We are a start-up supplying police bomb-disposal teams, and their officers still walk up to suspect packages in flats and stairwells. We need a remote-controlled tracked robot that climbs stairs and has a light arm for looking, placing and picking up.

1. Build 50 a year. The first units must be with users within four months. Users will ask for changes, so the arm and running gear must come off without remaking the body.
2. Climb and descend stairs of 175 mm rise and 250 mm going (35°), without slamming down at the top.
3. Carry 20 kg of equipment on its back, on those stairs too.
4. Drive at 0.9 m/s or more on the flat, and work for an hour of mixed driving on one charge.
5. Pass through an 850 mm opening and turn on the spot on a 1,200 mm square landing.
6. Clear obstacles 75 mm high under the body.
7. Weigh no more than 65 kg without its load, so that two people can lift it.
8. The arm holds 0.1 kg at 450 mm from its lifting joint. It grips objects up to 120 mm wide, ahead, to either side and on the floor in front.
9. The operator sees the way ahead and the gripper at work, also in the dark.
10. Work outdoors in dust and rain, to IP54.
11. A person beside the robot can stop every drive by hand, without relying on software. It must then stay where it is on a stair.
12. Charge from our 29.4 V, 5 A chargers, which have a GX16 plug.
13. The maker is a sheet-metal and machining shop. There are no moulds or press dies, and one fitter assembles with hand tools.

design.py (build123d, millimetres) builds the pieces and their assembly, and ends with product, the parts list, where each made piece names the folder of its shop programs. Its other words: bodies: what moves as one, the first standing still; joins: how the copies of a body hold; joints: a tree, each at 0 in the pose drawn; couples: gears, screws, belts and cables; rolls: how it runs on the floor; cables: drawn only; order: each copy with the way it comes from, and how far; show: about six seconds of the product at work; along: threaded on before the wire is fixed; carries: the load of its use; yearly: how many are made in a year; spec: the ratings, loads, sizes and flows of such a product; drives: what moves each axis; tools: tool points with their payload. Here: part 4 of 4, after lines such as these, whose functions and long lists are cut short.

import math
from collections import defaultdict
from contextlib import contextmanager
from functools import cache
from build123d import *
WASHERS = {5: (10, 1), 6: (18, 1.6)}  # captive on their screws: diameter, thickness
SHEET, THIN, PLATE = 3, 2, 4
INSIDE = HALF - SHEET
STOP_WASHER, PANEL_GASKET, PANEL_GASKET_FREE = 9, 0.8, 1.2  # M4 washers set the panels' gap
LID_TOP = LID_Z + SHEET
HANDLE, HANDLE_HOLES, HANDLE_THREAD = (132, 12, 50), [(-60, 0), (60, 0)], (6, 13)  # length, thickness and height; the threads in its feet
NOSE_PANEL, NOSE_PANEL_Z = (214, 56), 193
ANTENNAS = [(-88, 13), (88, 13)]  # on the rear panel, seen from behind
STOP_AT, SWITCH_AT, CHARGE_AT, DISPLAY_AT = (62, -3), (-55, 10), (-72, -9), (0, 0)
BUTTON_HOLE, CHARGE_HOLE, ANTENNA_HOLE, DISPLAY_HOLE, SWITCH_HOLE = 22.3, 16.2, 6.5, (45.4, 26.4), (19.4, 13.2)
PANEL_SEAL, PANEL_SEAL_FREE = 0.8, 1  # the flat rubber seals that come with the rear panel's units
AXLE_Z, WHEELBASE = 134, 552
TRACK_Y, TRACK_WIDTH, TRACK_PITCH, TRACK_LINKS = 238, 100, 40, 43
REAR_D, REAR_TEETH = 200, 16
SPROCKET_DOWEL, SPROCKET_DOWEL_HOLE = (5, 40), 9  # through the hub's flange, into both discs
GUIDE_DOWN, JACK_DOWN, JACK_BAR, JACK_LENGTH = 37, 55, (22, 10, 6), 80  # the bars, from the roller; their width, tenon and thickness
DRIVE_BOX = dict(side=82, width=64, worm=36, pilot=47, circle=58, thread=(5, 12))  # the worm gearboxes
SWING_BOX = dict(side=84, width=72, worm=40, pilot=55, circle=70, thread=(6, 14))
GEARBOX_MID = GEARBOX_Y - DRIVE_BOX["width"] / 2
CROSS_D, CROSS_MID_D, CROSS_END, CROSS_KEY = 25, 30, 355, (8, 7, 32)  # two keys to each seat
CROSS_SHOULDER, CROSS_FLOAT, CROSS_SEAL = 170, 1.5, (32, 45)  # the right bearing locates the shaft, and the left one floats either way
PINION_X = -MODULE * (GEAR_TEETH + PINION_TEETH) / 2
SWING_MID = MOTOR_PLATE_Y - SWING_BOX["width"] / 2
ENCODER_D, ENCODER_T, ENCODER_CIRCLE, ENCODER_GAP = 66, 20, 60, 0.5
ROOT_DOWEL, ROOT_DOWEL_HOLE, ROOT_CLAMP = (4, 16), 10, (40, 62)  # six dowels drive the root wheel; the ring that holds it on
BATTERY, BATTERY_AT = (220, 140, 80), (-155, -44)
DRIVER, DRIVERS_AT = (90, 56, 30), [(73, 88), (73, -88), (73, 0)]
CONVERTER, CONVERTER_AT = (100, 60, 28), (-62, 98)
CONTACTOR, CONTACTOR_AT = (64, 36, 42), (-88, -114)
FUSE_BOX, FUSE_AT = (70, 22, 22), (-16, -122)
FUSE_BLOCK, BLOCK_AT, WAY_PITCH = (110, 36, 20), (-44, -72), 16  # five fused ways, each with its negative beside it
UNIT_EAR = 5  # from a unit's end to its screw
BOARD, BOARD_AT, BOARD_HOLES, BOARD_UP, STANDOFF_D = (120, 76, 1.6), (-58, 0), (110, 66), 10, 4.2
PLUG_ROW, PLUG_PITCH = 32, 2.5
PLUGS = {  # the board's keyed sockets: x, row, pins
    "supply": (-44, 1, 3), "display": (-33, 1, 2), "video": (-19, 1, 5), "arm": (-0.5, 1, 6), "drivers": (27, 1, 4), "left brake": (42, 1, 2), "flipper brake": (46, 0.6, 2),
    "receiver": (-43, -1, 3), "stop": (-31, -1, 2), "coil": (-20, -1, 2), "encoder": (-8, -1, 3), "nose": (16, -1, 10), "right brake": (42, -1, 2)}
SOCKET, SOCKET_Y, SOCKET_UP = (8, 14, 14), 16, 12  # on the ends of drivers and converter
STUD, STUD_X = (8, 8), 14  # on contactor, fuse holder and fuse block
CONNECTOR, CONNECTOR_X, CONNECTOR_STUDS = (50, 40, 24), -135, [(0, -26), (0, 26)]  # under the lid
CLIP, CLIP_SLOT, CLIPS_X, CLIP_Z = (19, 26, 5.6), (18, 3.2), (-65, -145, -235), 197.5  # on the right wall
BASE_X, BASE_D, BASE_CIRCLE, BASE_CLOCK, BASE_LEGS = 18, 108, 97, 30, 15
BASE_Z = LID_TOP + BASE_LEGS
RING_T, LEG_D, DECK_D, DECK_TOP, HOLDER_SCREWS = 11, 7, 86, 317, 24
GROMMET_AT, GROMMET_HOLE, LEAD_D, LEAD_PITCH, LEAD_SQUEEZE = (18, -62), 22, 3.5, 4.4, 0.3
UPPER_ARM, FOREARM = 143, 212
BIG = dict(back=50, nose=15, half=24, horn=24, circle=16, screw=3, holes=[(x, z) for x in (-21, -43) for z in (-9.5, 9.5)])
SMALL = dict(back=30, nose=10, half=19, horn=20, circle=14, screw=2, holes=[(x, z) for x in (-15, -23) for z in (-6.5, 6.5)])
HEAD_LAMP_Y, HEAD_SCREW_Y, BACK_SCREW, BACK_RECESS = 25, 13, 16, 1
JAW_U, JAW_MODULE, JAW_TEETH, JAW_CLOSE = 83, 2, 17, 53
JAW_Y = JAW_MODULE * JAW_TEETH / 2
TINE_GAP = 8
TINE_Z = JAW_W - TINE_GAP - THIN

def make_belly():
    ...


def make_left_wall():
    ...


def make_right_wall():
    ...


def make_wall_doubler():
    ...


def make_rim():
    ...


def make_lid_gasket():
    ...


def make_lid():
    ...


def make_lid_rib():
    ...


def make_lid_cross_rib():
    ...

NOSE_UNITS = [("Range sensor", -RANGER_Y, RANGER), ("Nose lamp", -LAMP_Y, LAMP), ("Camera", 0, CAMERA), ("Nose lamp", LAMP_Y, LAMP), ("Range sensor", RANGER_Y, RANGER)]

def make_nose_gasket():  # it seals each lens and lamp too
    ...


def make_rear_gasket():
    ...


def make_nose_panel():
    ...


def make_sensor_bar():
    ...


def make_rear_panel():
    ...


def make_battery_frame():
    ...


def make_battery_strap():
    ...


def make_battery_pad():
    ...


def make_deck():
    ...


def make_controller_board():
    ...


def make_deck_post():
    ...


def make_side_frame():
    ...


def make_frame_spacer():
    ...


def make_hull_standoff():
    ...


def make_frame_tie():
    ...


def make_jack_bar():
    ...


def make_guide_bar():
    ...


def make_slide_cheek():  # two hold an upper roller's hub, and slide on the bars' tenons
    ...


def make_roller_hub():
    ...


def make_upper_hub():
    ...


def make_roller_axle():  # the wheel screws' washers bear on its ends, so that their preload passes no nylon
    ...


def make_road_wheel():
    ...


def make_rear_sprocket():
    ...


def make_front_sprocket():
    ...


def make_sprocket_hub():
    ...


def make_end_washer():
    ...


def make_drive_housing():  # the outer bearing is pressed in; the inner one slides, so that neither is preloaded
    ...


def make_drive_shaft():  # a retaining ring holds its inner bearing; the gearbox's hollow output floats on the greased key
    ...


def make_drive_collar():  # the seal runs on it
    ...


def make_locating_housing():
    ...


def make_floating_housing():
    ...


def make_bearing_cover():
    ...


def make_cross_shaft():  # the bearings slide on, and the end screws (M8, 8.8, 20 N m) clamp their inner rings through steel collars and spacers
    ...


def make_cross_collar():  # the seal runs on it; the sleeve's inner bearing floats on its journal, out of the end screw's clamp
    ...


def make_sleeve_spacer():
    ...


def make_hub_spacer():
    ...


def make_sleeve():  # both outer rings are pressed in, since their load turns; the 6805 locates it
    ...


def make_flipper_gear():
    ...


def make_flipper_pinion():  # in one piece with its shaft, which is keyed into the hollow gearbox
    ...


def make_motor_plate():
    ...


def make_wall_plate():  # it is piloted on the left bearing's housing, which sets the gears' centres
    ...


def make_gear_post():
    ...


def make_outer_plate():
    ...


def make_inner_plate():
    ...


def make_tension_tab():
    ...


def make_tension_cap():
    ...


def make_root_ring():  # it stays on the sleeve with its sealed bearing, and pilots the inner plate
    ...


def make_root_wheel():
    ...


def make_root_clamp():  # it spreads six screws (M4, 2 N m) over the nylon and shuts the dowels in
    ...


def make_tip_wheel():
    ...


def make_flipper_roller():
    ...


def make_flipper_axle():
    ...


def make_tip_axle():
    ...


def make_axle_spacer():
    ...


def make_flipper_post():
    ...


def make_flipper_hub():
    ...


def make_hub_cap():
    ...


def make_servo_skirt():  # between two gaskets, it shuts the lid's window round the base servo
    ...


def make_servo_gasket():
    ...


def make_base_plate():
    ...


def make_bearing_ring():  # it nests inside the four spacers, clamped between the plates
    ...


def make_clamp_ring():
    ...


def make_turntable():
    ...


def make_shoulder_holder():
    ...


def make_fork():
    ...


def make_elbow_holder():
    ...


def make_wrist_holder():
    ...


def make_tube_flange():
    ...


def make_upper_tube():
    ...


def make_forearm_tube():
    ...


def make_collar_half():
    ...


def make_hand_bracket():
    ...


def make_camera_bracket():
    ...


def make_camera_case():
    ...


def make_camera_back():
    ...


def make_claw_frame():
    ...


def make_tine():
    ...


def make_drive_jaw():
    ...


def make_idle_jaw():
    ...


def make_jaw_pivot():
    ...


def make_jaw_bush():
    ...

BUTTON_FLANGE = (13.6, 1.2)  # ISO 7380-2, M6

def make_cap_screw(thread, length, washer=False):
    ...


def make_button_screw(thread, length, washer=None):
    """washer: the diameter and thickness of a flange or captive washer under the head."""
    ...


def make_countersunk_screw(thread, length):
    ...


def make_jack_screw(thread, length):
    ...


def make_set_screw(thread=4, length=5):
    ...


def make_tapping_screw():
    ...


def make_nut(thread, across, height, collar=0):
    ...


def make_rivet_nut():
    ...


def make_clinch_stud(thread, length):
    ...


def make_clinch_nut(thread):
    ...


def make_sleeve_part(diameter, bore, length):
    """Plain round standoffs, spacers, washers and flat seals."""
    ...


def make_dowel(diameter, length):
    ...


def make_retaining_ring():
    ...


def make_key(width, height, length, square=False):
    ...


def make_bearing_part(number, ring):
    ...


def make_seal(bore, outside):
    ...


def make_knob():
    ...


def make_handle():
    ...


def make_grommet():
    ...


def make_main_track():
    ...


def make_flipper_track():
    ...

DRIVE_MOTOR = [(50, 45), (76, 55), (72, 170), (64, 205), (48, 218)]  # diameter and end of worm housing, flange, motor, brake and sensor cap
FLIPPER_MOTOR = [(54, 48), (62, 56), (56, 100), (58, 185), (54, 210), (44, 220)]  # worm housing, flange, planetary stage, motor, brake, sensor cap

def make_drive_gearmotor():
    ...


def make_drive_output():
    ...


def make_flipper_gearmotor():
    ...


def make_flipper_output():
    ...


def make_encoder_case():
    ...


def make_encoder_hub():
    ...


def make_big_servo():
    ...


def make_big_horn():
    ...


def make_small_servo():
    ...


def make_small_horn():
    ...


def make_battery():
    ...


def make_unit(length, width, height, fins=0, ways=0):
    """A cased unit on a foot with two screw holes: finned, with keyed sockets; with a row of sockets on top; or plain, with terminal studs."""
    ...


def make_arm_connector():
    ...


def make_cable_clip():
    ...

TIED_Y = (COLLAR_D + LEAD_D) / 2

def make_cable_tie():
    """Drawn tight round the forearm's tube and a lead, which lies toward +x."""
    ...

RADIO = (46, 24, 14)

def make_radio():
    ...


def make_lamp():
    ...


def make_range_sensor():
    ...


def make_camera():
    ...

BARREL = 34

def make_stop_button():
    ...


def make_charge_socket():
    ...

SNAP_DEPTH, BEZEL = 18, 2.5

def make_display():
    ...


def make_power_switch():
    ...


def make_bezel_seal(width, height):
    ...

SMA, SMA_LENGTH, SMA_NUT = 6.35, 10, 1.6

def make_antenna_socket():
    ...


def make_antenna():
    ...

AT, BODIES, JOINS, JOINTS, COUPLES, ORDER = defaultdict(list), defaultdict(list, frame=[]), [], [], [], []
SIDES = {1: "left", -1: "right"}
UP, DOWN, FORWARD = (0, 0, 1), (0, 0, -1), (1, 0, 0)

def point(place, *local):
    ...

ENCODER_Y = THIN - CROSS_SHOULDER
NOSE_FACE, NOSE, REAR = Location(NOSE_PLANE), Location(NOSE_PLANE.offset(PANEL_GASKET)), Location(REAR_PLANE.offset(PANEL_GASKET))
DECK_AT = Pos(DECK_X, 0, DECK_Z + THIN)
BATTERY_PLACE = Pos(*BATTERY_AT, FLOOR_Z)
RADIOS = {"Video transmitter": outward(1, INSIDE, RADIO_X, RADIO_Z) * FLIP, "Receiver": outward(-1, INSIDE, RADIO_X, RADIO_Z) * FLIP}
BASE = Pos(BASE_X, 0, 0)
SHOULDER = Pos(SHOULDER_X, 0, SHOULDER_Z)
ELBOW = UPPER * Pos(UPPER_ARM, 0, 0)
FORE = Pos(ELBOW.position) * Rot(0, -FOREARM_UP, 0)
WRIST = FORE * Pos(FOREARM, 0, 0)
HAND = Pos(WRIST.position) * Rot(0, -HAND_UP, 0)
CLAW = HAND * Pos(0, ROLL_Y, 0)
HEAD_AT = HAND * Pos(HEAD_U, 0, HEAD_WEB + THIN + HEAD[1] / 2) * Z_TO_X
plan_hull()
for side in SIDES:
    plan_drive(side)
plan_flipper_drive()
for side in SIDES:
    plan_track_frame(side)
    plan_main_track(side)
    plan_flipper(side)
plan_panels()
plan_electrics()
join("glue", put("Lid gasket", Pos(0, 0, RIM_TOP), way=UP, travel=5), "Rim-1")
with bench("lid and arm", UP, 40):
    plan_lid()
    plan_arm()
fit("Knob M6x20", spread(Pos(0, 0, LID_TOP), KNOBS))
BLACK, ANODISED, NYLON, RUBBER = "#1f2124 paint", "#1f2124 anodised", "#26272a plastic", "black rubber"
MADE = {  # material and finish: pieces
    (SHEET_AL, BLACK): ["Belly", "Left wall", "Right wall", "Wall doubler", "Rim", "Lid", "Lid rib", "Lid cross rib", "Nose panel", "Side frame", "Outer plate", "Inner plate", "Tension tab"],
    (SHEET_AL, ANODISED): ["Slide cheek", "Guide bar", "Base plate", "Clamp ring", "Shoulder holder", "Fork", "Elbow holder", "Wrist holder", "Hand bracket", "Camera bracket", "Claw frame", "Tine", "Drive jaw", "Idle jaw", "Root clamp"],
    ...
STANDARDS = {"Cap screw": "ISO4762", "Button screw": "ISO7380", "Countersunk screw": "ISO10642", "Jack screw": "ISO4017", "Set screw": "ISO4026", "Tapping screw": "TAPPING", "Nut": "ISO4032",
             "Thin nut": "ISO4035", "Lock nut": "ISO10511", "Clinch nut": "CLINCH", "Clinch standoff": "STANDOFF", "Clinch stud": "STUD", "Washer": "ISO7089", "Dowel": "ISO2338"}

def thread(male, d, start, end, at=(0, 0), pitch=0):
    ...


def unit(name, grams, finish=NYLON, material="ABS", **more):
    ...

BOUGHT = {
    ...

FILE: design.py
    "Knob M6x20": unit("knurled thumb screw M6x20 with locking patch", 16, "blackened steel", "steel", threads=[thread(True, 6, 0, -20)]),
    "Lift handle": unit("bow handle 12x12, 50 high, two M6 threads 120 apart", 70, BLACK, "aluminium", threads=[thread(False, HANDLE_THREAD[0], 0, HANDLE_THREAD[1], at) for at in HANDLE_HOLES]),
    "Base leg": unit("round standoff M4x15, tapped through", 3, BLACK, "brass", threads=[thread(False, 4, 0, BASE_LEGS)]),
    "Base spacer": unit("round spacer 4.3x7x11", 0.7, BLACK, "aluminium"),
    "Jaw post": unit("round standoff M2x28, tapped through", 0.7, BLACK, "aluminium", threads=[thread(False, 2, 0, 2 * TINE_Z)]),
    "Jaw spacer": unit("round spacer 2.2x4x8", 0.2, BLACK, "aluminium"),
    "Grommet": unit("rubber grommet for a 22 hole, sealing four leads", 3, RUBBER, "rubber"),
    "Cable clip": unit("self-adhesive flat cable clip 18", 2, material="PA66"),
    "Cable tie": unit("cable tie 2.5x100, weatherproof", 0.3, material="PA66"),
    "Arm connector": unit("latching 16-way plug and flanged socket, 13 A a pin", 40, material="PA66"),
    "Battery": unit("lithium battery pack 7S 25.2 V 20 Ah, 60 A (100 A for 10 s), with protection board, 5 A charging port and thermistor", 3200, "blue plastic"),
    "Motor driver": unit("brushless motor driver 24 V 30 A (60 A peak), RS-485 and enable input", 170, "aluminium", "aluminium"),
    "Servo converter": unit("step-down converter 24 V to 8.4 V 30 A, three outputs limited to 10 A, enable input", 220, "aluminium", "aluminium"),
    "Contactor": unit("DC contactor 80 A, coil 24 V 2 W", 150),
    "Fuse box": unit("fuse holder with a MIDI fuse 60 A and blade fuses 7.5 A (charging) and 5 A (control)", 50),
    "Fuse block": unit("fuse block 100 A with negative bus bar and blade fuses 30, 30, 15, 15 and 3 A", 110),
    "Receiver": unit("radio control receiver 2.4 GHz, 5 V 0.3 W", 18),
    "Video transmitter": unit("video transmitter 5.8 GHz with two inputs and a select line, 12 V 3 W", 25, "aluminium", "aluminium"),
    "Camera": unit("camera module 19x19 with lens 120 degrees wide and 90 high, 12 V 1 W", 9),
    "Lamp": unit("LED lamp 22 mm, 12 V 1 W", 6, "chrome", "aluminium"),
    "Nose lamp": unit("sealed LED lamp 22 mm with smoked lens, 12 V 1 W", 6, "#45474b plastic", "aluminium"),
    "Range sensor": unit("sealed ultrasonic range sensor 28 mm, 5 V 0.1 W", 14),
    "Stop button": unit("sealed emergency stop button 22 mm, latching, normally closed, 24 V 5 A", 45, "red plastic", threads=[thread(True, 22, 0, -BARREL, pitch=1)]),
    "Power switch": unit("sealed snap-in rocker switch 22x16, 24 V 5 A", 6),
    "Charge socket": unit("GX16 charging socket with cap, 29.4 V 5 A", 15, "red plastic", threads=[thread(True, 16, 0, -16, pitch=1)]),
    **{f"Panel nut M{d}": unit(f"panel nut M{d}x1", grams, "steel", "brass", threads=[thread(False, d, 0, 3, pitch=1)]) for d, grams in ((16, 2.5), (22, 4))},
    **{name: unit(f"flat seal {size} NBR", 0.3, RUBBER, "rubber NBR") for name, size in (("Panel seal 22", "22x28x1"), ("Panel seal 16", "16x22x1"), ("Antenna seal", "6.35x9x1"), ("Display seal", "49x30x1"), ("Switch seal", "23x17x1"))},
    "Bright stud M4x12": {"bought": "STUD M4x12", "finish": "stainless steel"},
    "Display": unit("sealed snap-in battery display 48x29, 24 V 0.2 W", 20, "#3f8f5a plastic"),
    "Antenna socket": unit("SMA bulkhead socket 1/4-36", 4, "brass", "brass", threads=[thread(True, SMA, 0, SMA_LENGTH, pitch=0.706)]),
    "Antenna nut": unit("SMA panel nut 1/4-36", 0.3, "brass", "brass", threads=[thread(False, SMA, 0, SMA_NUT, pitch=0.706)]),
    "Antenna": unit("rod antenna 150 mm, SMA", 14, "#45474b plastic", threads=[thread(False, SMA, 0, 7, pitch=0.706)]),
}
PIECES = {name: {"folder": name.lower().replace(" ", "_"), "material": material, "finish": finish} for (material, finish), names in MADE.items() for name in names} | BOUGHT
for name in AT.keys() - PIECES.keys():
    kind, _, size = name.rpartition(" ")
    PIECES[name] = {"bought": f"{STANDARDS[kind]} {size}", "finish": "blackened steel"}


# ---------------------------------------------------------------- cables
CABLES = []
RED, GREY, BEND = "red rubber", "grey rubber", 3.05
LOW, MID, HIGH, LOOM_Z = 246, 256, 263.5, 260  # levels at which cables cross the deck, and leave the arm's connector
GAP_Y, DUCT_X = 44, -414  # the lanes between the drivers, and behind them


def cable(d, finish, *way, core=0):
    """Straight runs between corners, bent to three diameters at each, or as gently as can be above the lid. A body's name in the list carries the corners after it."""
    body, bodies, spots = "frame", [], []
    for item in way:
        if isinstance(item, str):
            body = item
        else:
            bodies.append(body)
            spots.append(Vector(*item))
    runs = [(b - a).normalized() for a, b in zip(spots, spots[1:])]
    through = [(bodies[0], spots[0], runs[0])]
    for k, (body, spot, come, go) in enumerate(zip(bodies[1:], spots[1:], runs, runs[1:])):
        cut = BEND * (core or d) * math.tan(math.radians(come.get_angle(go)) / 2)
        if spot.Z > LID_TOP:
            cut = max(cut, 0.4 * min((spot - spots[k]).length, (spot - spots[k + 2]).length))
        through += [(body, spot - come * cut, come), (body, spot + go * cut, go)]
    through.append((bodies[-1], spots[-1], runs[-1]))
    CABLES.append({"d": d, "finish": finish, "through": [[body, [round(v, 1) for v in spot], [round(v, 3) for v in run]] for body, spot, run in through]})


def off(spot, x=0, y=0, z=0):
    return (spot[0] + x, spot[1] + y, spot[2] + z)


def socket(size, at, end, side, y=0, z=0):
    return point(DECK_AT, at[0] + end * (size[0] / 2 - 2 * UNIT_EAR + SOCKET[0]), at[1] + side * SOCKET_Y + y, SOCKET_UP + z)


def socket_top(size, at, end, side, y=0):
    return off(socket(size, at, end, side, y, SOCKET[2] / 2), -end * SOCKET[0] / 2)


def unit_face(size, at, end, y=0, z=12):
    return point(DECK_AT, at[0] + end * (size[0] / 2 - 2 * UNIT_EAR), at[1] + y, z)


def fused_way(k, y=0):
    return point(DECK_AT, BLOCK_AT[0] + (2 - k) * WAY_PITCH, BLOCK_AT[1] + y, FUSE_BLOCK[2] + 4)


def stud(size, at, end):
    return point(DECK_AT, at[0] + end * (STUD_X + STUD[0] / 2), at[1], size[2] + STUD[1] / 2)


def plug(name, level, x=0):
    """Down from a level into one of the board's sockets."""
    pad = point(DECK_AT, BOARD_AT[0] + PLUGS[name][0] + x, BOARD_AT[1] + PLUGS[name][1] * PLUG_ROW, BOARD_UP - THIN + BOARD[2])
    return [(*pad[:2], level), pad]


def loop(start, x, end):
    """Out along x and back."""
    return [start, (x, *start[1:]), (x, *end[1:]), end]


def arch(start, level, end):
    """Up to a level, across and down."""
    return [start, (*start[:2], level), (*end[:2], level), end]


def behind_panel(at, depth, *ups):
    return [point(REAR, at[0], at[1] + up, -depth) for up in ups]


def battery_lead(y, level):
    start = point(BATTERY_PLACE, 20 - BATTERY[0] / 2, y, BATTERY[2] + 12)
    return [start, (*start[:2], level)]


def wire_power():
    plus, minus, charge = battery_lead(8, 242), battery_lead(-8, 226), battery_lead(-26, 210)
    cable(6.5, RED, *plus, (plus[0][0], -126, 242), (-420, -126, 242), stud(FUSE_BOX, FUSE_AT, 1))
    fused, switched = stud(FUSE_BOX, FUSE_AT, -1), stud(CONTACTOR, CONTACTOR_AT, 1)
    cable(6.5, RED, fused, off(fused, -12), off(switched, 12), switched)
    cable(6.5, RED, *loop(stud(CONTACTOR, CONTACTOR_AT, -1), -562, unit_face(FUSE_BLOCK, BLOCK_AT, -1)))
    cable(6.5, RUBBER, *minus, (minus[0][0], -126, 226), *loop((-380, -126, 226), DUCT_X, unit_face(FUSE_BLOCK, BLOCK_AT, 1))[1:])
    left, right, middle = DRIVERS_AT
    for k, load in enumerate([(DRIVER, right, -1), (DRIVER, middle, -1), (DRIVER, left, -1), (CONVERTER, CONVERTER_AT, 1)]):
        for finish, hand, level in ((RUBBER, 1, HIGH), (RED, -1, HIGH + 6)):
            cable(4.5, finish, *arch(fused_way(k, 5 * hand), level, socket_top(*load, 1, -3.5 * hand)))
    cable(3.5, RUBBER, fused_way(4), (*fused_way(4)[:2], HIGH), *plug("supply", HIGH, 1.25))
    feed, tail = [point(DECK_AT, FUSE_AT[0] + x, FUSE_AT[1] - FUSE_BOX[1] / 2, 12) for x in (11, -11)]
    inlet = behind_panel(CHARGE_AT, 55, 0)[0]
    cable(5, RUBBER, *charge, (charge[0][0], -158, charge[1][2]), (feed[0], -158, feed[2]), feed)
    cable(5, RUBBER, tail, (tail[0], -158, tail[2]), (inlet[0], -158, inlet[2]), inlet, *behind_panel(CHARGE_AT, 16 - THIN - PANEL_SEAL, 0))
    spare, back = unit_face(FUSE_BOX, FUSE_AT, -1, -7), SNAP_DEPTH - THIN - PANEL_SEAL
    pins = [[point(REAR, SWITCH_AT[0] + x, SWITCH_AT[1], -depth) for depth in (back, back + 12)] for x in (-4, 4)]
    cable(2.5, RED, spare, off(spare, -8), (-497, -137, spare[2]), (-575, -137, spare[2]), (-575, 62, spare[2]), *pins[0][::-1])
    cable(2.5, RED, *pins[1], (-570, 44, LOW), *plug("supply", LOW, -2.5))


def wire_motors():
    ends = [(DRIVE_MOTOR[-1][1] - WHEELBASE, side * GEARBOX_MID, AXLE_Z + DRIVE_BOX["worm"]) for side in SIDES]
    for side, end, driver in zip(SIDES, ends, DRIVERS_AT):
        cable(8, RUBBER, *loop(off(end, z=6), -292, socket(DRIVER, driver, 1, 1)))
        cable(4, GREY, *loop(off(end, y=-12, z=14), -302, socket(DRIVER, driver, 1, -1)))
        lane = side * (GAP_Y + 10)
        cable(3, RUBBER, *loop(off(end, y=-side * 17, z=4), -304, (-420, lane, LOW - 5)), *plug(SIDES[side] + " brake", LOW - 5))
    end = (PINION_X - FLIPPER_MOTOR[-1][1], SWING_MID, AXLE_Z + SWING_BOX["worm"])
    phases, halls, brake = off(end, 5, -FLIPPER_MOTOR[-1][0] / 2), off(end, y=-14, z=6), off(end, 22, z=FLIPPER_MOTOR[-2][0] / 2)
    power, sense = socket(DRIVER, DRIVERS_AT[2], 1, 1), socket(DRIVER, DRIVERS_AT[2], 1, -1)
    cable(7, RUBBER, phases, (phases[0], power[1], phases[2]), (phases[0], *power[1:]), power)
    cable(4, GREY, *loop(halls, -291, sense))
    cable(3, RUBBER, brake, (*brake[:2], LOW - 5), (-290, GAP_Y - 10, LOW - 5), (-420, GAP_Y - 10, LOW - 5), *plug("flipper brake", LOW - 5))
    taps, level = [[socket_top(DRIVER, driver, -1, -1, y) for y in (-4, 0, 4)] for driver in DRIVERS_AT], LOW + 4
    for start, stop in ((taps[2][2], taps[0][0]), (taps[2][0], taps[1][2])):
        way = arch(start, level, stop)
        cable(3, GREY, *way[:2], (DUCT_X, (start[1] + stop[1]) / 2, level), *way[2:])
    cable(3, GREY, *arch(taps[0][2], level, socket_top(CONVERTER, CONVERTER_AT, 1, -1)))
    cable(3, GREY, taps[2][1], (*taps[2][1][:2], MID), *plug("drivers", MID))


def wire_signals():
    cable(4, RUBBER, *behind_panel(STOP_AT, 26, 11, 34), (-540, -48, LOW), *plug("stop", LOW))
    coil = point(DECK_AT, CONTACTOR_AT[0], CONTACTOR_AT[1] + CONTACTOR[1] / 2, 35)
    cable(3, RUBBER, coil, off(coil, y=35), *plug("coil", coil[2]))
    cable(3, RUBBER, *behind_panel(DISPLAY_AT, SNAP_DEPTH - THIN - PANEL_SEAL, 6), *behind_panel(DISPLAY_AT, 28, 6), (-570, 8, MID), *plug("display", MID))
    for (name, side), place, antenna in zip((("video", 1), ("receiver", -1)), RADIOS.values(), ANTENNAS):
        start, tail = off(point(place, -11, 0, RADIO[2]), z=7), point(place, -RADIO[0] / 2, 0, RADIO[2] - 4)
        way = [(start[0], 70, start[2])] if side > 0 else [(x, y, start[2] - 1) for x, y in ((start[0], -146), (-571, -146), (-571, -40))]
        cable(3.5, GREY, start, *way, *plug(name, way[-1][2]))
        cable(2.5, "brown plastic", tail, off(tail, -10), (-572, side * 156, LOW), *behind_panel(antenna, 25, 0), *behind_panel(antenna, 12 + PANEL_SEAL, 0))

    def lane(k, start, y):
        """Through the clips on the right wall, and round behind the battery, so that it lifts out freely."""
        wall, z, behind = CLIP[2] / 2 - INSIDE, CLIP_Z - 2.8 * (k + 0.5), BATTERY_AT[0] - BATTERY[0] / 2 - 6
        return [(start, wall, z), (behind, wall, z), (behind, y, z), (behind, y, MID), (-425, y, MID)]

    encoder, way = (0, ENCODER_Y + ENCODER_T / 2, AXLE_Z + ENCODER_D / 2), lane(-3, -30, -GAP_Y - 10)
    cable(3, GREY, encoder, (*encoder[:2], way[0][2]), *way, (-490, -GAP_Y - 7, MID), *plug("encoder", MID))
    for k, (_, y, (_, depth)) in enumerate(NOSE_UNITS, -2):
        x, across = 36 - 3 * k, -GAP_Y + 2.6 * k
        cable(2.5, GREY, point(NOSE_FACE, y, 0, -depth), (x, y, NOSE_PANEL_Z), *lane(k, x, across), (-465 + 5 * k, across, MID), *plug("nose", MID, 5 * k))


LOOM = [("frame", CONNECTOR_X + CONNECTOR[0] / 2, 0, LOOM_Z), ("frame", -90, 0, LOOM_Z), ("frame", -30, GROMMET_AT[1], LOOM_Z), ("frame", *GROMMET_AT, LOOM_Z), ("frame", *GROMMET_AT, 296),
        ("frame", -14, -66, 294), ("turntable", -58, -24, 298), ("turntable", -96, 6, 312), ("turntable", -80, 0, 356), ("upper arm", -52, 0, 397), ("upper arm", -16, 0, 440), ("upper arm", -15, 0, 486),
        ("forearm", 23, 0, 507), ("forearm", 31, 15, 543), ("hand", 109, 28, 609)]  # body and corner of the arm's loom; its end hangs from the head, and swings past the forearm's left side


def loom(across, out, count):
    """The first corners of one lead's way in the loom; it keeps its place in the bundle round each."""
    spots = [Vector(*spot) for _, *spot in LOOM]
    runs = [(b - a).normalized() for a, b in zip(spots, spots[1:])]
    shift, way = Vector(0, across, out) * LEAD_PITCH / 2, []
    for (body, *_), spot, come, go in zip(LOOM[:count], spots, runs[:1] + runs, runs + runs[-1:]):
        mitre = shift - come * (shift.dot(go) / (1 + come.dot(go)))
        shift = mitre - go * mitre.dot(go)
        way += [body, tuple(spot + mitre)]
    return way


SHOULDER_LEAD, ELBOW_LEAD, WRIST_LEAD, HEAD_LEAD = (-1, -1), (1, 1), (1, -1), (-1, 1)

def wire_arm():
    """Three cables reach the connector under the lid. From it, four leads go up through the grommet, round the base and free behind the arm, long enough for every joint's range."""
    rear, front = CONNECTOR_X - CONNECTOR[0] / 2, CONNECTOR_X + CONNECTOR[0] / 2

    def slack(low, level):
        """A loop that lets the lid be lifted and unplugged."""
        return [(-400, GAP_Y, low), (-335, GAP_Y, low), *[(x, y, level) for x, y in ((-300, GAP_Y), (-270, 110), (rear - 35, 110), (rear - 35, 0), (rear, 0))]]

    feed = socket(CONVERTER, CONVERTER_AT, 1, -1)
    cable(7, RUBBER, feed, off(feed, 18), *slack(feed[2], LOOM_Z - 1))
    for d, finish, pins_x, low, level in ((2.5, GREY, 2 * PLUG_PITCH, LOW - 2, LOOM_Z + 6), (LEAD_D, RUBBER, -PLUG_PITCH, LOW + 1, LOOM_Z + 11)):  # the servos' and the head's, in one plug that fits no other socket
        top, pad = plug("arm", low, pins_x)
        cable(d, finish, pad, top, (top[0] + 12, GAP_Y, low), *slack(low, level))
    cable(10, RUBBER, (*GROMMET_AT, LID_TOP + 1.5), *loom(0, 0, len(LOOM))[8:], core=LEAD_D)
    base = point(BASE, -SMALL["nose"], -20, BASE_Z - SMALL["half"] - 10)
    cable(LEAD_D, RUBBER, (front, 12, base[2]), (-60, 12, base[2]), off(base, -25), base)
    shoulder = point(SHOULDER, -BIG["back"], -8, 4)
    cable(LEAD_D, RUBBER, *loom(*SHOULDER_LEAD, 9), "turntable", (-56, -9, 391), (-14, -8, 380), off(shoulder, -14), shoulder)
    cable(LEAD_D, RUBBER, *loom(*ELBOW_LEAD, 11), (-19, 5, 484), (-21, 30, 484), (-28, 24, 462), point(ELBOW, -24, 16, 42), point(ELBOW, -24, 16, BIG["nose"]))
    plug_in = FOREARM - 24  # the wrist's lead leaves the wrap at the elbow in a slack loop, is tied along the tube's left side and plugs in from below, out of the head's sweep
    way = [(26, 54, 22), (64, 54, 20), (92, TIED_Y, 0), (152, TIED_Y, 0), (166, 9, -22), (plug_in, 9, -22), (plug_in, 9, -SMALL["nose"])]
    cable(LEAD_D, RUBBER, *loom(*WRIST_LEAD, 13), *[point(FORE, *spot) for spot in way])
    cable(LEAD_D, RUBBER, *loom(*HEAD_LEAD, len(LOOM)), *[point(HEAD_AT, *spot) for spot in ((34, -24, -46), (64, 10, -54), (64, 1, -14), (0, 1, -14), (0, 1, 0))])
    for side in SIDES:
        cable(2, RUBBER, "hand", *[point(HEAD_AT, side * across, -2.4, depth) for across, depth in ((1.2, 0), (1.2, -10), (HEAD_LAMP_Y, -10), (HEAD_LAMP_Y, 0))])
    cable(3, RUBBER, "forearm", point(WRIST, -12, -8, SMALL["nose"]), point(WRIST, -12, -8, 36), "hand", point(HAND, 30, 8, 34), point(HAND, 30, 8, SMALL["nose"]))
    loop_up, loop_out = 40, -44  # the claw's lead stands off in a loop, which winds round the hand bracket as the wrist rolls
    way = [(38, loop_out, loop_up), (56, loop_out, 0), (JAW_U - 8.5, -JAW_Y - 8.5, 0)]
    cable(3, RUBBER, "hand", *[point(HAND, 34, -4, up) for up in (SMALL["nose"], loop_up)], "claw", *[point(CLAW, *spot) for spot in way])


wire_power()
wire_motors()
wire_signals()
wire_arm()

if __name__ == "__main__":
    assembly = Compound(children=[
        *[at * make_belly() for at in AT["Belly"]],  # Belly
        *[at * make_clinch_nut(4) for at in AT["Clinch nut M4"]],  # Clinch nut M4
        *[at * make_clinch_stud(5, 16) for at in AT["Clinch stud M5x16"]],  # Clinch stud M5x16
        *[at * make_left_wall() for at in AT["Left wall"]],  # Left wall
        *[at * make_clinch_nut(5) for at in AT["Clinch nut M5"]],  # Clinch nut M5
        *[at * make_clinch_nut(6) for at in AT["Clinch nut M6"]],  # Clinch nut M6
        *[at * make_wall_doubler() for at in AT["Wall doubler"]],  # Wall doubler
        *[at * make_countersunk_screw(3, 8) for at in AT["Countersunk screw M3x8"]],  # Countersunk screw M3x8
        *[at * make_right_wall() for at in AT["Right wall"]],  # Right wall
        *[at * make_rim() for at in AT["Rim"]],  # Rim
        *[at * make_rivet_nut() for at in AT["Rivet nut M6"]],  # Rivet nut M6
        *[at * make_drive_housing() for at in AT["Drive housing"]],  # Drive housing
        *[at * make_bearing_part("6204", "inner") for at in AT["Bearing 6204 inner"]],  # Bearing 6204 inner
        *[at * make_bearing_part("6204", "outer") for at in AT["Bearing 6204 outer"]],  # Bearing 6204 outer
        *[at * make_drive_shaft() for at in AT["Drive shaft"]],  # Drive shaft
        *[at * make_retaining_ring() for at in AT["Retaining ring"]],  # Retaining ring
        *[at * make_seal(28, 47) for at in AT["Drive seal"]],  # Drive seal
        *[at * make_drive_collar() for at in AT["Drive collar"]],  # Drive collar
        *[at * make_key(6, 6, 40) for at in AT["Key 6x6x40"]],  # Key 6x6x40
        *[at * make_cap_screw(5, 16) for at in AT["Cap screw M5x16"]],  # Cap screw M5x16
        *[at * make_cap_screw(5, 25) for at in AT["Cap screw M5x25"]],  # Cap screw M5x25
        *[at * make_drive_gearmotor() for at in AT["Drive gearmotor"]],  # Drive gearmotor
        *[at * make_drive_output() for at in AT["Drive output"]],  # Drive output
        *[at * make_cap_screw(5, 70) for at in AT["Cap screw M5x70"]],  # Cap screw M5x70
        *[at * make_end_washer() for at in AT["End washer"]],  # End washer
        *[at * make_countersunk_screw(6, 16) for at in AT["Countersunk screw M6x16"]],  # Countersunk screw M6x16
        *[at * make_sprocket_hub() for at in AT["Sprocket hub"]],  # Sprocket hub
        *[at * make_dowel(*SPROCKET_DOWEL) for at in AT["Dowel 5x40"]],  # Dowel 5x40
        *[at * make_rear_sprocket() for at in AT["Rear sprocket"]],  # Rear sprocket
        *[at * make_cap_screw(5, 25, washer=True) for at in AT["Washer screw M5x25"]],  # Washer screw M5x25
        *[at * make_locating_housing() for at in AT["Locating housing"]],  # Locating housing
        *[at * make_floating_housing() for at in AT["Floating housing"]],  # Floating housing
        *[at * make_bearing_cover() for at in AT["Bearing cover"]],  # Bearing cover
        *[at * make_bearing_part("6205", "inner") for at in AT["Bearing 6205 inner"]],  # Bearing 6205 inner
        *[at * make_bearing_part("6205", "outer") for at in AT["Bearing 6205 outer"]],  # Bearing 6205 outer
        *[at * make_seal(*CROSS_SEAL) for at in AT["Cross seal"]],  # Cross seal
        *[at * make_encoder_case() for at in AT["Encoder case"]],  # Encoder case
        *[at * make_encoder_hub() for at in AT["Encoder hub"]],  # Encoder hub
        *[at * make_cap_screw(3, 30) for at in AT["Cap screw M3x30"]],  # Cap screw M3x30
        *[at * make_motor_plate() for at in AT["Motor plate"]],  # Motor plate
        *[at * make_wall_plate() for at in AT["Wall plate"]],  # Wall plate
        *[at * make_gear_post() for at in AT["Gear post"]],  # Gear post
        *[at * make_button_screw(6, 20) for at in AT["Button screw M6x20"]],  # Button screw M6x20
        *[at * make_flipper_gearmotor() for at in AT["Flipper gearmotor"]],  # Flipper gearmotor
        *[at * make_flipper_output() for at in AT["Flipper output"]],  # Flipper output
        *[at * make_cap_screw(5, 20) for at in AT["Cap screw M5x20"]],  # Cap screw M5x20
        *[at * make_flipper_gear() for at in AT["Flipper gear"]],  # Flipper gear
        *[at * make_flipper_pinion() for at in AT["Flipper pinion"]],  # Flipper pinion
        *[at * make_button_screw(6, 16) for at in AT["Button screw M6x16"]],  # Button screw M6x16
        *[at * make_cross_shaft() for at in AT["Cross shaft"]],  # Cross shaft
        *[at * make_key(*CROSS_KEY) for at in AT["Key 8x7x32"]],  # Key 8x7x32
        *[at * make_set_screw(5, 6) for at in AT["Set screw M5x6"]],  # Set screw M5x6
        *[at * make_set_screw(4, 5) for at in AT["Set screw M4x5"]],  # Set screw M4x5
        *[at * make_side_frame() for at in AT["Side frame"]],  # Side frame
        *[at * make_frame_tie() for at in AT["Frame tie"]],  # Frame tie
        *[at * make_button_screw(4, 10) for at in AT["Button screw M4x10"]],  # Button screw M4x10
        *[at * make_slide_cheek() for at in AT["Slide cheek"]],  # Slide cheek
        *[at * make_guide_bar() for at in AT["Guide bar"]],  # Guide bar
        *[at * make_jack_bar() for at in AT["Jack bar"]],  # Jack bar
        *[at * make_nut(6, 10, 5.2) for at in AT["Nut M6"]],  # Nut M6
        *[at * make_jack_screw(6, JACK_LENGTH) for at in AT["Jack screw M6x80"]],  # Jack screw M6x80
        *[at * make_roller_hub() for at in AT["Roller hub"]],  # Roller hub
        *[at * make_upper_hub() for at in AT["Upper hub"]],  # Upper hub
        *[at * make_bearing_part("6001", "inner") for at in AT["Bearing 6001 inner"]],  # Bearing 6001 inner
        *[at * make_bearing_part("6001", "outer") for at in AT["Bearing 6001 outer"]],  # Bearing 6001 outer
        *[at * make_roller_axle() for at in AT["Roller axle"]],  # Roller axle
        *[at * make_frame_spacer() for at in AT["Frame spacer"]],  # Frame spacer
        *[at * make_button_screw(6, 90, BUTTON_FLANGE) for at in AT["Flange screw M6x90"]],  # Flange screw M6x90
        *[at * make_hull_standoff() for at in AT["Hull standoff"]],  # Hull standoff
        *[at * make_road_wheel() for at in AT["Road wheel"]],  # Road wheel
        *[at * make_button_screw(6, 16, WASHERS[6]) for at in AT["Washer screw M6x16"]],  # Washer screw M6x16
        *[at * make_cross_collar() for at in AT["Cross collar"]],  # Cross collar
        *[at * make_sleeve() for at in AT["Sleeve"]],  # Sleeve
        *[at * make_dowel(*ROOT_DOWEL) for at in AT["Dowel 4x16"]],  # Dowel 4x16
        *[at * make_bearing_part("6806", "inner") for at in AT["Bearing 6806 inner"]],  # Bearing 6806 inner
        *[at * make_bearing_part("6806", "outer") for at in AT["Bearing 6806 outer"]],  # Bearing 6806 outer
        *[at * make_bearing_part("6805", "inner") for at in AT["Bearing 6805 inner"]],  # Bearing 6805 inner
        *[at * make_bearing_part("6805", "outer") for at in AT["Bearing 6805 outer"]],  # Bearing 6805 outer
        *[at * make_sleeve_spacer() for at in AT["Sleeve spacer"]],  # Sleeve spacer
        *[at * make_front_sprocket() for at in AT["Front sprocket"]],  # Front sprocket
        *[at * make_bearing_part("6811", "inner") for at in AT["Bearing 6811 inner"]],  # Bearing 6811 inner
        *[at * make_bearing_part("6811", "outer") for at in AT["Bearing 6811 outer"]],  # Bearing 6811 outer
        *[at * make_main_track() for at in AT["Main track"]],  # Main track
        *[at * make_flipper_track() for at in AT["Flipper track"]],  # Flipper track
        *[at * make_inner_plate() for at in AT["Inner plate"]],  # Inner plate
        *[at * make_tension_tab() for at in AT["Tension tab"]],  # Tension tab
        *[at * make_root_ring() for at in AT["Root ring"]],  # Root ring
        *[at * make_flipper_post() for at in AT["Flipper post"]],  # Flipper post
        *[at * make_tip_wheel() for at in AT["Tip wheel"]],  # Tip wheel
        *[at * make_tip_axle() for at in AT["Tip axle"]],  # Tip axle
        *[at * make_axle_spacer() for at in AT["Axle spacer"]],  # Axle spacer
        *[at * make_cap_screw(6, 14) for at in AT["Cap screw M6x14"]],  # Cap screw M6x14
        *[at * make_root_wheel() for at in AT["Root wheel"]],  # Root wheel
        *[at * make_root_clamp() for at in AT["Root clamp"]],  # Root clamp
        *[at * make_cap_screw(4, 20) for at in AT["Cap screw M4x20"]],  # Cap screw M4x20
        *[at * make_hub_spacer() for at in AT["Hub spacer"]],  # Hub spacer
        *[at * make_flipper_hub() for at in AT["Flipper hub"]],  # Flipper hub
        *[at * make_key(*CROSS_KEY, square=True) for at in AT["Square key 8x7x32"]],  # Square key 8x7x32
        *[at * make_flipper_roller() for at in AT["Flipper roller"]],  # Flipper roller
        *[at * make_flipper_axle() for at in AT["Flipper axle"]],  # Flipper axle
        *[at * make_outer_plate() for at in AT["Outer plate"]],  # Outer plate
        *[at * make_hub_cap() for at in AT["Hub cap"]],  # Hub cap
        *[at * make_cap_screw(8, 25) for at in AT["Cap screw M8x25"]],  # Cap screw M8x25
        *[at * make_tension_cap() for at in AT["Tension cap"]],  # Tension cap
        *[at * make_nut(5, 8, 2.5) for at in AT["Thin nut M5"]],  # Thin nut M5
        *[at * make_cap_screw(5, 40) for at in AT["Cap screw M5x40"]],  # Cap screw M5x40
        *[at * make_nose_panel() for at in AT["Nose panel"]],  # Nose panel
        *[at * make_clinch_stud(4, 12) for at in AT["Clinch stud M4x12"]],  # Clinch stud M4x12
        *[at * make_sleeve_part(STOP_WASHER, 4.3, PANEL_GASKET) for at in AT["Washer M4"]],  # Washer M4
        *[at * make_nose_gasket() for at in AT["Nose gasket"]],  # Nose gasket
        *[at * make_range_sensor() for at in AT["Range sensor"]],  # Range sensor
        *[at * make_lamp() for at in AT["Nose lamp"]],  # Nose lamp
        *[at * make_camera() for at in AT["Camera"]],  # Camera
        *[at * make_sensor_bar() for at in AT["Sensor bar"]],  # Sensor bar
        *[at * make_tapping_screw() for at in AT["Tapping screw 2.9x9.5"]],  # Tapping screw 2.9x9.5
        *[at * make_button_screw(4, 8) for at in AT["Button screw M4x8"]],  # Button screw M4x8
        *[at * make_nut(4, 7, 3.2, 1.8) for at in AT["Lock nut M4"]],  # Lock nut M4
        *[at * make_rear_panel() for at in AT["Rear panel"]],  # Rear panel
        *[at * make_clinch_stud(4, 12) for at in AT["Bright stud M4x12"]],  # Bright stud M4x12
        *[at * make_rear_gasket() for at in AT["Rear gasket"]],  # Rear gasket
        *[at * make_sleeve_part(28, 22, PANEL_SEAL_FREE) for at in AT["Panel seal 22"]],  # Panel seal 22
        *[at * make_stop_button() for at in AT["Stop button"]],  # Stop button
        *[at * make_nut(22, 26, 3) for at in AT["Panel nut M22"]],  # Panel nut M22
        *[at * make_power_switch() for at in AT["Power switch"]],  # Power switch
        *[at * make_sleeve_part(22, 16, PANEL_SEAL_FREE) for at in AT["Panel seal 16"]],  # Panel seal 16
        *[at * make_charge_socket() for at in AT["Charge socket"]],  # Charge socket
        *[at * make_nut(16, 19, 3) for at in AT["Panel nut M16"]],  # Panel nut M16
        *[at * make_bezel_seal(*DISPLAY_HOLE) for at in AT["Display seal"]],  # Display seal
        *[at * make_bezel_seal(*SWITCH_HOLE) for at in AT["Switch seal"]],  # Switch seal
        *[at * make_display() for at in AT["Display"]],  # Display
        *[at * make_sleeve_part(9, SMA, PANEL_SEAL_FREE) for at in AT["Antenna seal"]],  # Antenna seal
        *[at * make_antenna_socket() for at in AT["Antenna socket"]],  # Antenna socket
        *[at * make_nut(SMA, 8, SMA_NUT) for at in AT["Antenna nut"]],  # Antenna nut
        *[at * make_antenna() for at in AT["Antenna"]],  # Antenna
        *[at * make_radio() for at in AT["Video transmitter"]],  # Video transmitter
        *[at * make_radio() for at in AT["Receiver"]],  # Receiver
        *[at * make_cable_clip() for at in AT["Cable clip"]],  # Cable clip
        *[at * make_deck() for at in AT["Deck"]],  # Deck
        *[at * make_sleeve_part(STANDOFF_D, 3, BOARD_UP) for at in AT["Clinch standoff M3x10"]],  # Clinch standoff M3x10
        *[at * make_deck_post() for at in AT["Deck post"]],  # Deck post
        *[at * make_button_screw(6, 12) for at in AT["Button screw M6x12"]],  # Button screw M6x12
        *[at * make_unit(*DRIVER, 9) for at in AT["Motor driver"]],  # Motor driver
        *[at * make_unit(*CONVERTER, 9) for at in AT["Servo converter"]],  # Servo converter
        *[at * make_unit(*CONTACTOR) for at in AT["Contactor"]],  # Contactor
        *[at * make_unit(*FUSE_BOX) for at in AT["Fuse box"]],  # Fuse box
        *[at * make_unit(*FUSE_BLOCK, ways=5) for at in AT["Fuse block"]],  # Fuse block
        *[at * make_controller_board() for at in AT["Controller board"]],  # Controller board
        *[at * make_button_screw(3, 6) for at in AT["Button screw M3x6"]],  # Button screw M3x6
        *[at * make_battery_frame() for at in AT["Battery frame"]],  # Battery frame
        *[at * make_battery() for at in AT["Battery"]],  # Battery
        *[at * make_battery_strap() for at in AT["Battery strap"]],  # Battery strap
        *[at * make_battery_pad() for at in AT["Battery pad"]],  # Battery pad
        *[at * make_nut(5, 8, 4.7, 1.5) for at in AT["Lock nut M5"]],  # Lock nut M5
        *[at * make_lid_gasket() for at in AT["Lid gasket"]],  # Lid gasket
        *[at * make_lid() for at in AT["Lid"]],  # Lid
        *[at * make_clinch_stud(3, 12) for at in AT["Clinch stud M3x12"]],  # Clinch stud M3x12
        *[at * make_lid_rib() for at in AT["Lid rib"]],  # Lid rib
        *[at * make_lid_cross_rib() for at in AT["Lid cross rib"]],  # Lid cross rib
        *[at * make_arm_connector() for at in AT["Arm connector"]],  # Arm connector
        *[at * make_nut(3, 5.5, 2.4, 1.6) for at in AT["Lock nut M3"]],  # Lock nut M3
        *[at * make_grommet() for at in AT["Grommet"]],  # Grommet
        *[at * make_servo_gasket() for at in AT["Servo gasket"]],  # Servo gasket
        *[at * make_servo_skirt() for at in AT["Servo skirt"]],  # Servo skirt
        *[at * make_sleeve_part(LEG_D, 4, BASE_LEGS) for at in AT["Base leg"]],  # Base leg
        *[at * make_base_plate() for at in AT["Base plate"]],  # Base plate
        *[at * make_small_servo() for at in AT["Small servo"]],  # Small servo
        *[at * make_small_horn() for at in AT["Small horn"]],  # Small horn
        *[at * make_cap_screw(2, 6) for at in AT["Cap screw M2x6"]],  # Cap screw M2x6
        *[at * make_bearing_ring() for at in AT["Bearing ring"]],  # Bearing ring
        *[at * make_sleeve_part(LEG_D, 4.3, RING_T) for at in AT["Base spacer"]],  # Base spacer
        *[at * make_bearing_part("6810", "inner") for at in AT["Bearing 6810 inner"]],  # Bearing 6810 inner
        *[at * make_bearing_part("6810", "outer") for at in AT["Bearing 6810 outer"]],  # Bearing 6810 outer
        *[at * make_clamp_ring() for at in AT["Clamp ring"]],  # Clamp ring
        *[at * make_button_screw(4, 20) for at in AT["Button screw M4x20"]],  # Button screw M4x20
        *[at * make_turntable() for at in AT["Turntable"]],  # Turntable
        *[at * make_button_screw(3, 8) for at in AT["Button screw M3x8"]],  # Button screw M3x8
        *[at * make_shoulder_holder() for at in AT["Shoulder holder"]],  # Shoulder holder
        *[at * make_big_servo() for at in AT["Big servo"]],  # Big servo
        *[at * make_big_horn() for at in AT["Big horn"]],  # Big horn
        *[at * make_upper_tube() for at in AT["Upper tube"]],  # Upper tube
        *[at * make_tube_flange() for at in AT["Tube flange"]],  # Tube flange
        *[at * make_dowel(2, 14) for at in AT["Dowel 2x14"]],  # Dowel 2x14
        *[at * make_fork() for at in AT["Fork"]],  # Fork
        *[at * make_elbow_holder() for at in AT["Elbow holder"]],  # Elbow holder
        *[at * make_forearm_tube() for at in AT["Forearm tube"]],  # Forearm tube
        *[at * make_wrist_holder() for at in AT["Wrist holder"]],  # Wrist holder
        *[at * make_collar_half() for at in AT["Collar half"]],  # Collar half
        *[at * make_cap_screw(2, 8) for at in AT["Cap screw M2x8"]],  # Cap screw M2x8
        *[at * make_cable_tie() for at in AT["Cable tie"]],  # Cable tie
        *[at * make_hand_bracket() for at in AT["Hand bracket"]],  # Hand bracket
        *[at * make_claw_frame() for at in AT["Claw frame"]],  # Claw frame
        *[at * make_jaw_bush() for at in AT["Jaw bush"]],  # Jaw bush
        *[at * make_jaw_pivot() for at in AT["Jaw pivot"]],  # Jaw pivot
        *[at * make_tine() for at in AT["Tine"]],  # Tine
        *[at * make_sleeve_part(4, 2, 2 * TINE_Z) for at in AT["Jaw post"]],  # Jaw post
        *[at * make_sleeve_part(4, 2.2, TINE_GAP) for at in AT["Jaw spacer"]],  # Jaw spacer
        *[at * make_drive_jaw() for at in AT["Drive jaw"]],  # Drive jaw
        *[at * make_cap_screw(2, 16) for at in AT["Cap screw M2x16"]],  # Cap screw M2x16
        *[at * make_nut(2, 4, 1.6) for at in AT["Nut M2"]],  # Nut M2
        *[at * make_idle_jaw() for at in AT["Idle jaw"]],  # Idle jaw
        *[at * make_camera_case() for at in AT["Camera case"]],  # Camera case
        *[at * make_lamp() for at in AT["Lamp"]],  # Lamp
        *[at * make_camera_back() for at in AT["Camera back"]],  # Camera back
        *[at * make_camera_bracket() for at in AT["Camera bracket"]],  # Camera bracket
        *[at * make_handle() for at in AT["Lift handle"]],  # Lift handle
        *[at * make_knob() for at in AT["Knob M6x20"]],  # Knob M6x20
    ])

SERVOS = [("base", "Small", 1, 2, 3.4, 60), ("shoulder", "Big", 1, 3.4, 6.8, 45), ("elbow", "Big", 2, 3.4, 6.8, 60), ("wrist", "Small", 2, 2, 3.4, 90), ("wrist roll", "Small", 3, 2, 3.4, 90), ("claw", "Small", 4, 2, 3.4, 60)]


def travel(mm):
    turn = round(360 * mm / (TRACK_PITCH * REAR_TEETH), 1)
    return {"roll": mm, "left drive": turn, "right drive": turn}


product = {
    "name": "Tracked flipper robot",
    "yearly": 50,
    "pieces": {name: PIECES[name] for name in AT},
    "bodies": dict(BODIES),
    "joins": JOINS,
    "joints": sorted(JOINTS, key=lambda joint: ["frame", "flippers", "turntable", "upper arm", "forearm", "hand", "claw"].index(joint["on"])),
    "couples": COUPLES,
    "drives": [
        *[{"joint": f"{side} drive", "by": [f"Drive gearmotor-{k}", f"Drive output-{k}"], "rated": 25, "peak": 40, "speed": 600, "brake": True} for k, side in enumerate(SIDES.values(), 1)],  # 1.11 N m x 30 x 0.75
        {"joint": "flippers", "by": ["Flipper gearmotor-1", "Flipper output-1"], "rated": 120, "peak": 145, "speed": 23, "brake": True},  # the box's 47 N m x 42 / 16 x 0.98; the slip clutch sets the peak
        *[{"joint": joint, "by": [f"{size} servo-{k}", f"{size} horn-{k}"], "rated": rated, "peak": peak, "speed": speed} for joint, size, k, rated, peak, speed in SERVOS],
    ],
    "tools": [{"on": "Claw frame-1", "at": point(CLAW, JAW_U + 70, 0, 0), "payload_kg": 0.1}],
    "rolls": {"along": list(FORWARD), "wheels": []},
    # Rails
    #   24 V power: battery (25.2 V 20 Ah, 60 A) > 60 A fuse > 80 A contactor > fuse block, on a 10 mm2 trunk. From the block, each load has its own fuse and pair of 4 mm2 leads:
    #     left and right driver 30 A (17 A rated, 27 A for seconds), flipper driver 15 A (6 and 10 A), servo converter 15 A (4 and 9 A). A fifth way, 3 A, takes rail and negative to the board.
    #   24 V control: 5 A fuse > power switch > controller board (2 A fuse, 1.4 A drawn); it feeds the display and the 12 V and 5 V converters.
    #   24 V stop: control rail > stop button (normally closed) > contactor coil (0.08 A, Q1), three brakes (0.3, 0.3 and 0.2 A, a switch each), the precharge (Q6) and the enable (Q8).
    #     The button or the switch disables all nine motors and sets the brakes, even if the contactor has welded, which the board sees on the rail. Disabled drivers feed nothing back.
    #   Precharge: with all loads disabled, Q6 fills the power rail through 10 ohm; the board closes the contactor only when it reads the rail within 3 V of the battery (it settles 2 V under).
    #     A capacitor times Q6 out within 0.9 s, so that a shorted rail puts 55 J into the resistor, which bears 250; after that, an open contactor leaves the rail dead.
    #   Enable: Q8 passes the stop rail to drivers and converter only while the processor asks for it and the contactor is switched on.
    #   12 V 1 A, from the board: two cameras, video transmitter, and four lamps switched by Q3; 0.75 A.
    #   5 V 1 A, from the board: processor, RS-485 transceiver, receiver, flipper encoder, two range sensors; 0.2 A.
    #   8.4 V 30 A, from the servo converter, as three outputs limited to 10 A, each on 1 mm2 and its own pins of the arm connector. At stall: base and shoulder 8 A; elbow 5 A; wrist, roll and claw 9 A.
    #   Charging: socket > 7.5 A fuse > the battery's charging port.
    # Who reaches what
    #   Left, right and flipper motor: its own 30 A driver, by a phase cable (3 x 2.5 mm2) and a Hall cable. One cable from the board brings the drivers RS-485 and enable, and goes on to the converter's enable.
    #   Left brake: Q4; right brake: Q2; flipper brake: Q5; each by its own two-core cable, and released only while its own motor is driven.
    #   Flipper encoder: input A0. Range sensors, nose camera and nose lamps: the "nose" socket.
    #   Servos: the board's "arm" socket gives the serial line to the arm connector, whence leads run to the base, the shoulder, the elbow, and to wrist, roll and claw.
    #   Head camera and lamps: the same socket, through the arm connector. Receiver and video transmitter: their sockets, and a coaxial lead to each antenna; output D12 selects the camera.
    "cables": CABLES,
    "order": ORDER,
    "show": [
        {"move": {**travel(300), "flippers": -35, "base": 12, "shoulder": 30}, "seconds": 1.6},
        {"move": {**travel(420), "flippers": -68, "base": 22, "shoulder": 80, "elbow": -25, "wrist": 20}, "seconds": 1.5},
        {"move": {"claw": JAW_CLOSE - 1}, "seconds": 0.9},
        {"move": {"flippers": -35, "base": -30, "shoulder": 20, "elbow": 10, "wrist": -20, "wrist roll": 80}, "seconds": 1.5},
        {"move": {**travel(0), "flippers": 0, "base": 0, "shoulder": 0, "elbow": 0, "wrist": 0, "wrist roll": 0}, "seconds": 1.6},
    ],
    "carries": [{"on": ["Lid-1"], "newtons": 200}],
    "spec": {
        "grams": 50000,
        "volts": 24,
        "ip": 54,  # the hull; the arm's servos and camera head are not sealed
        "loads": [{"joint": "flippers", "newton_metres": 145}, *[{"joint": f"{side} drive", "newton_metres": 40} for side in SIDES.values()]],
    },
}
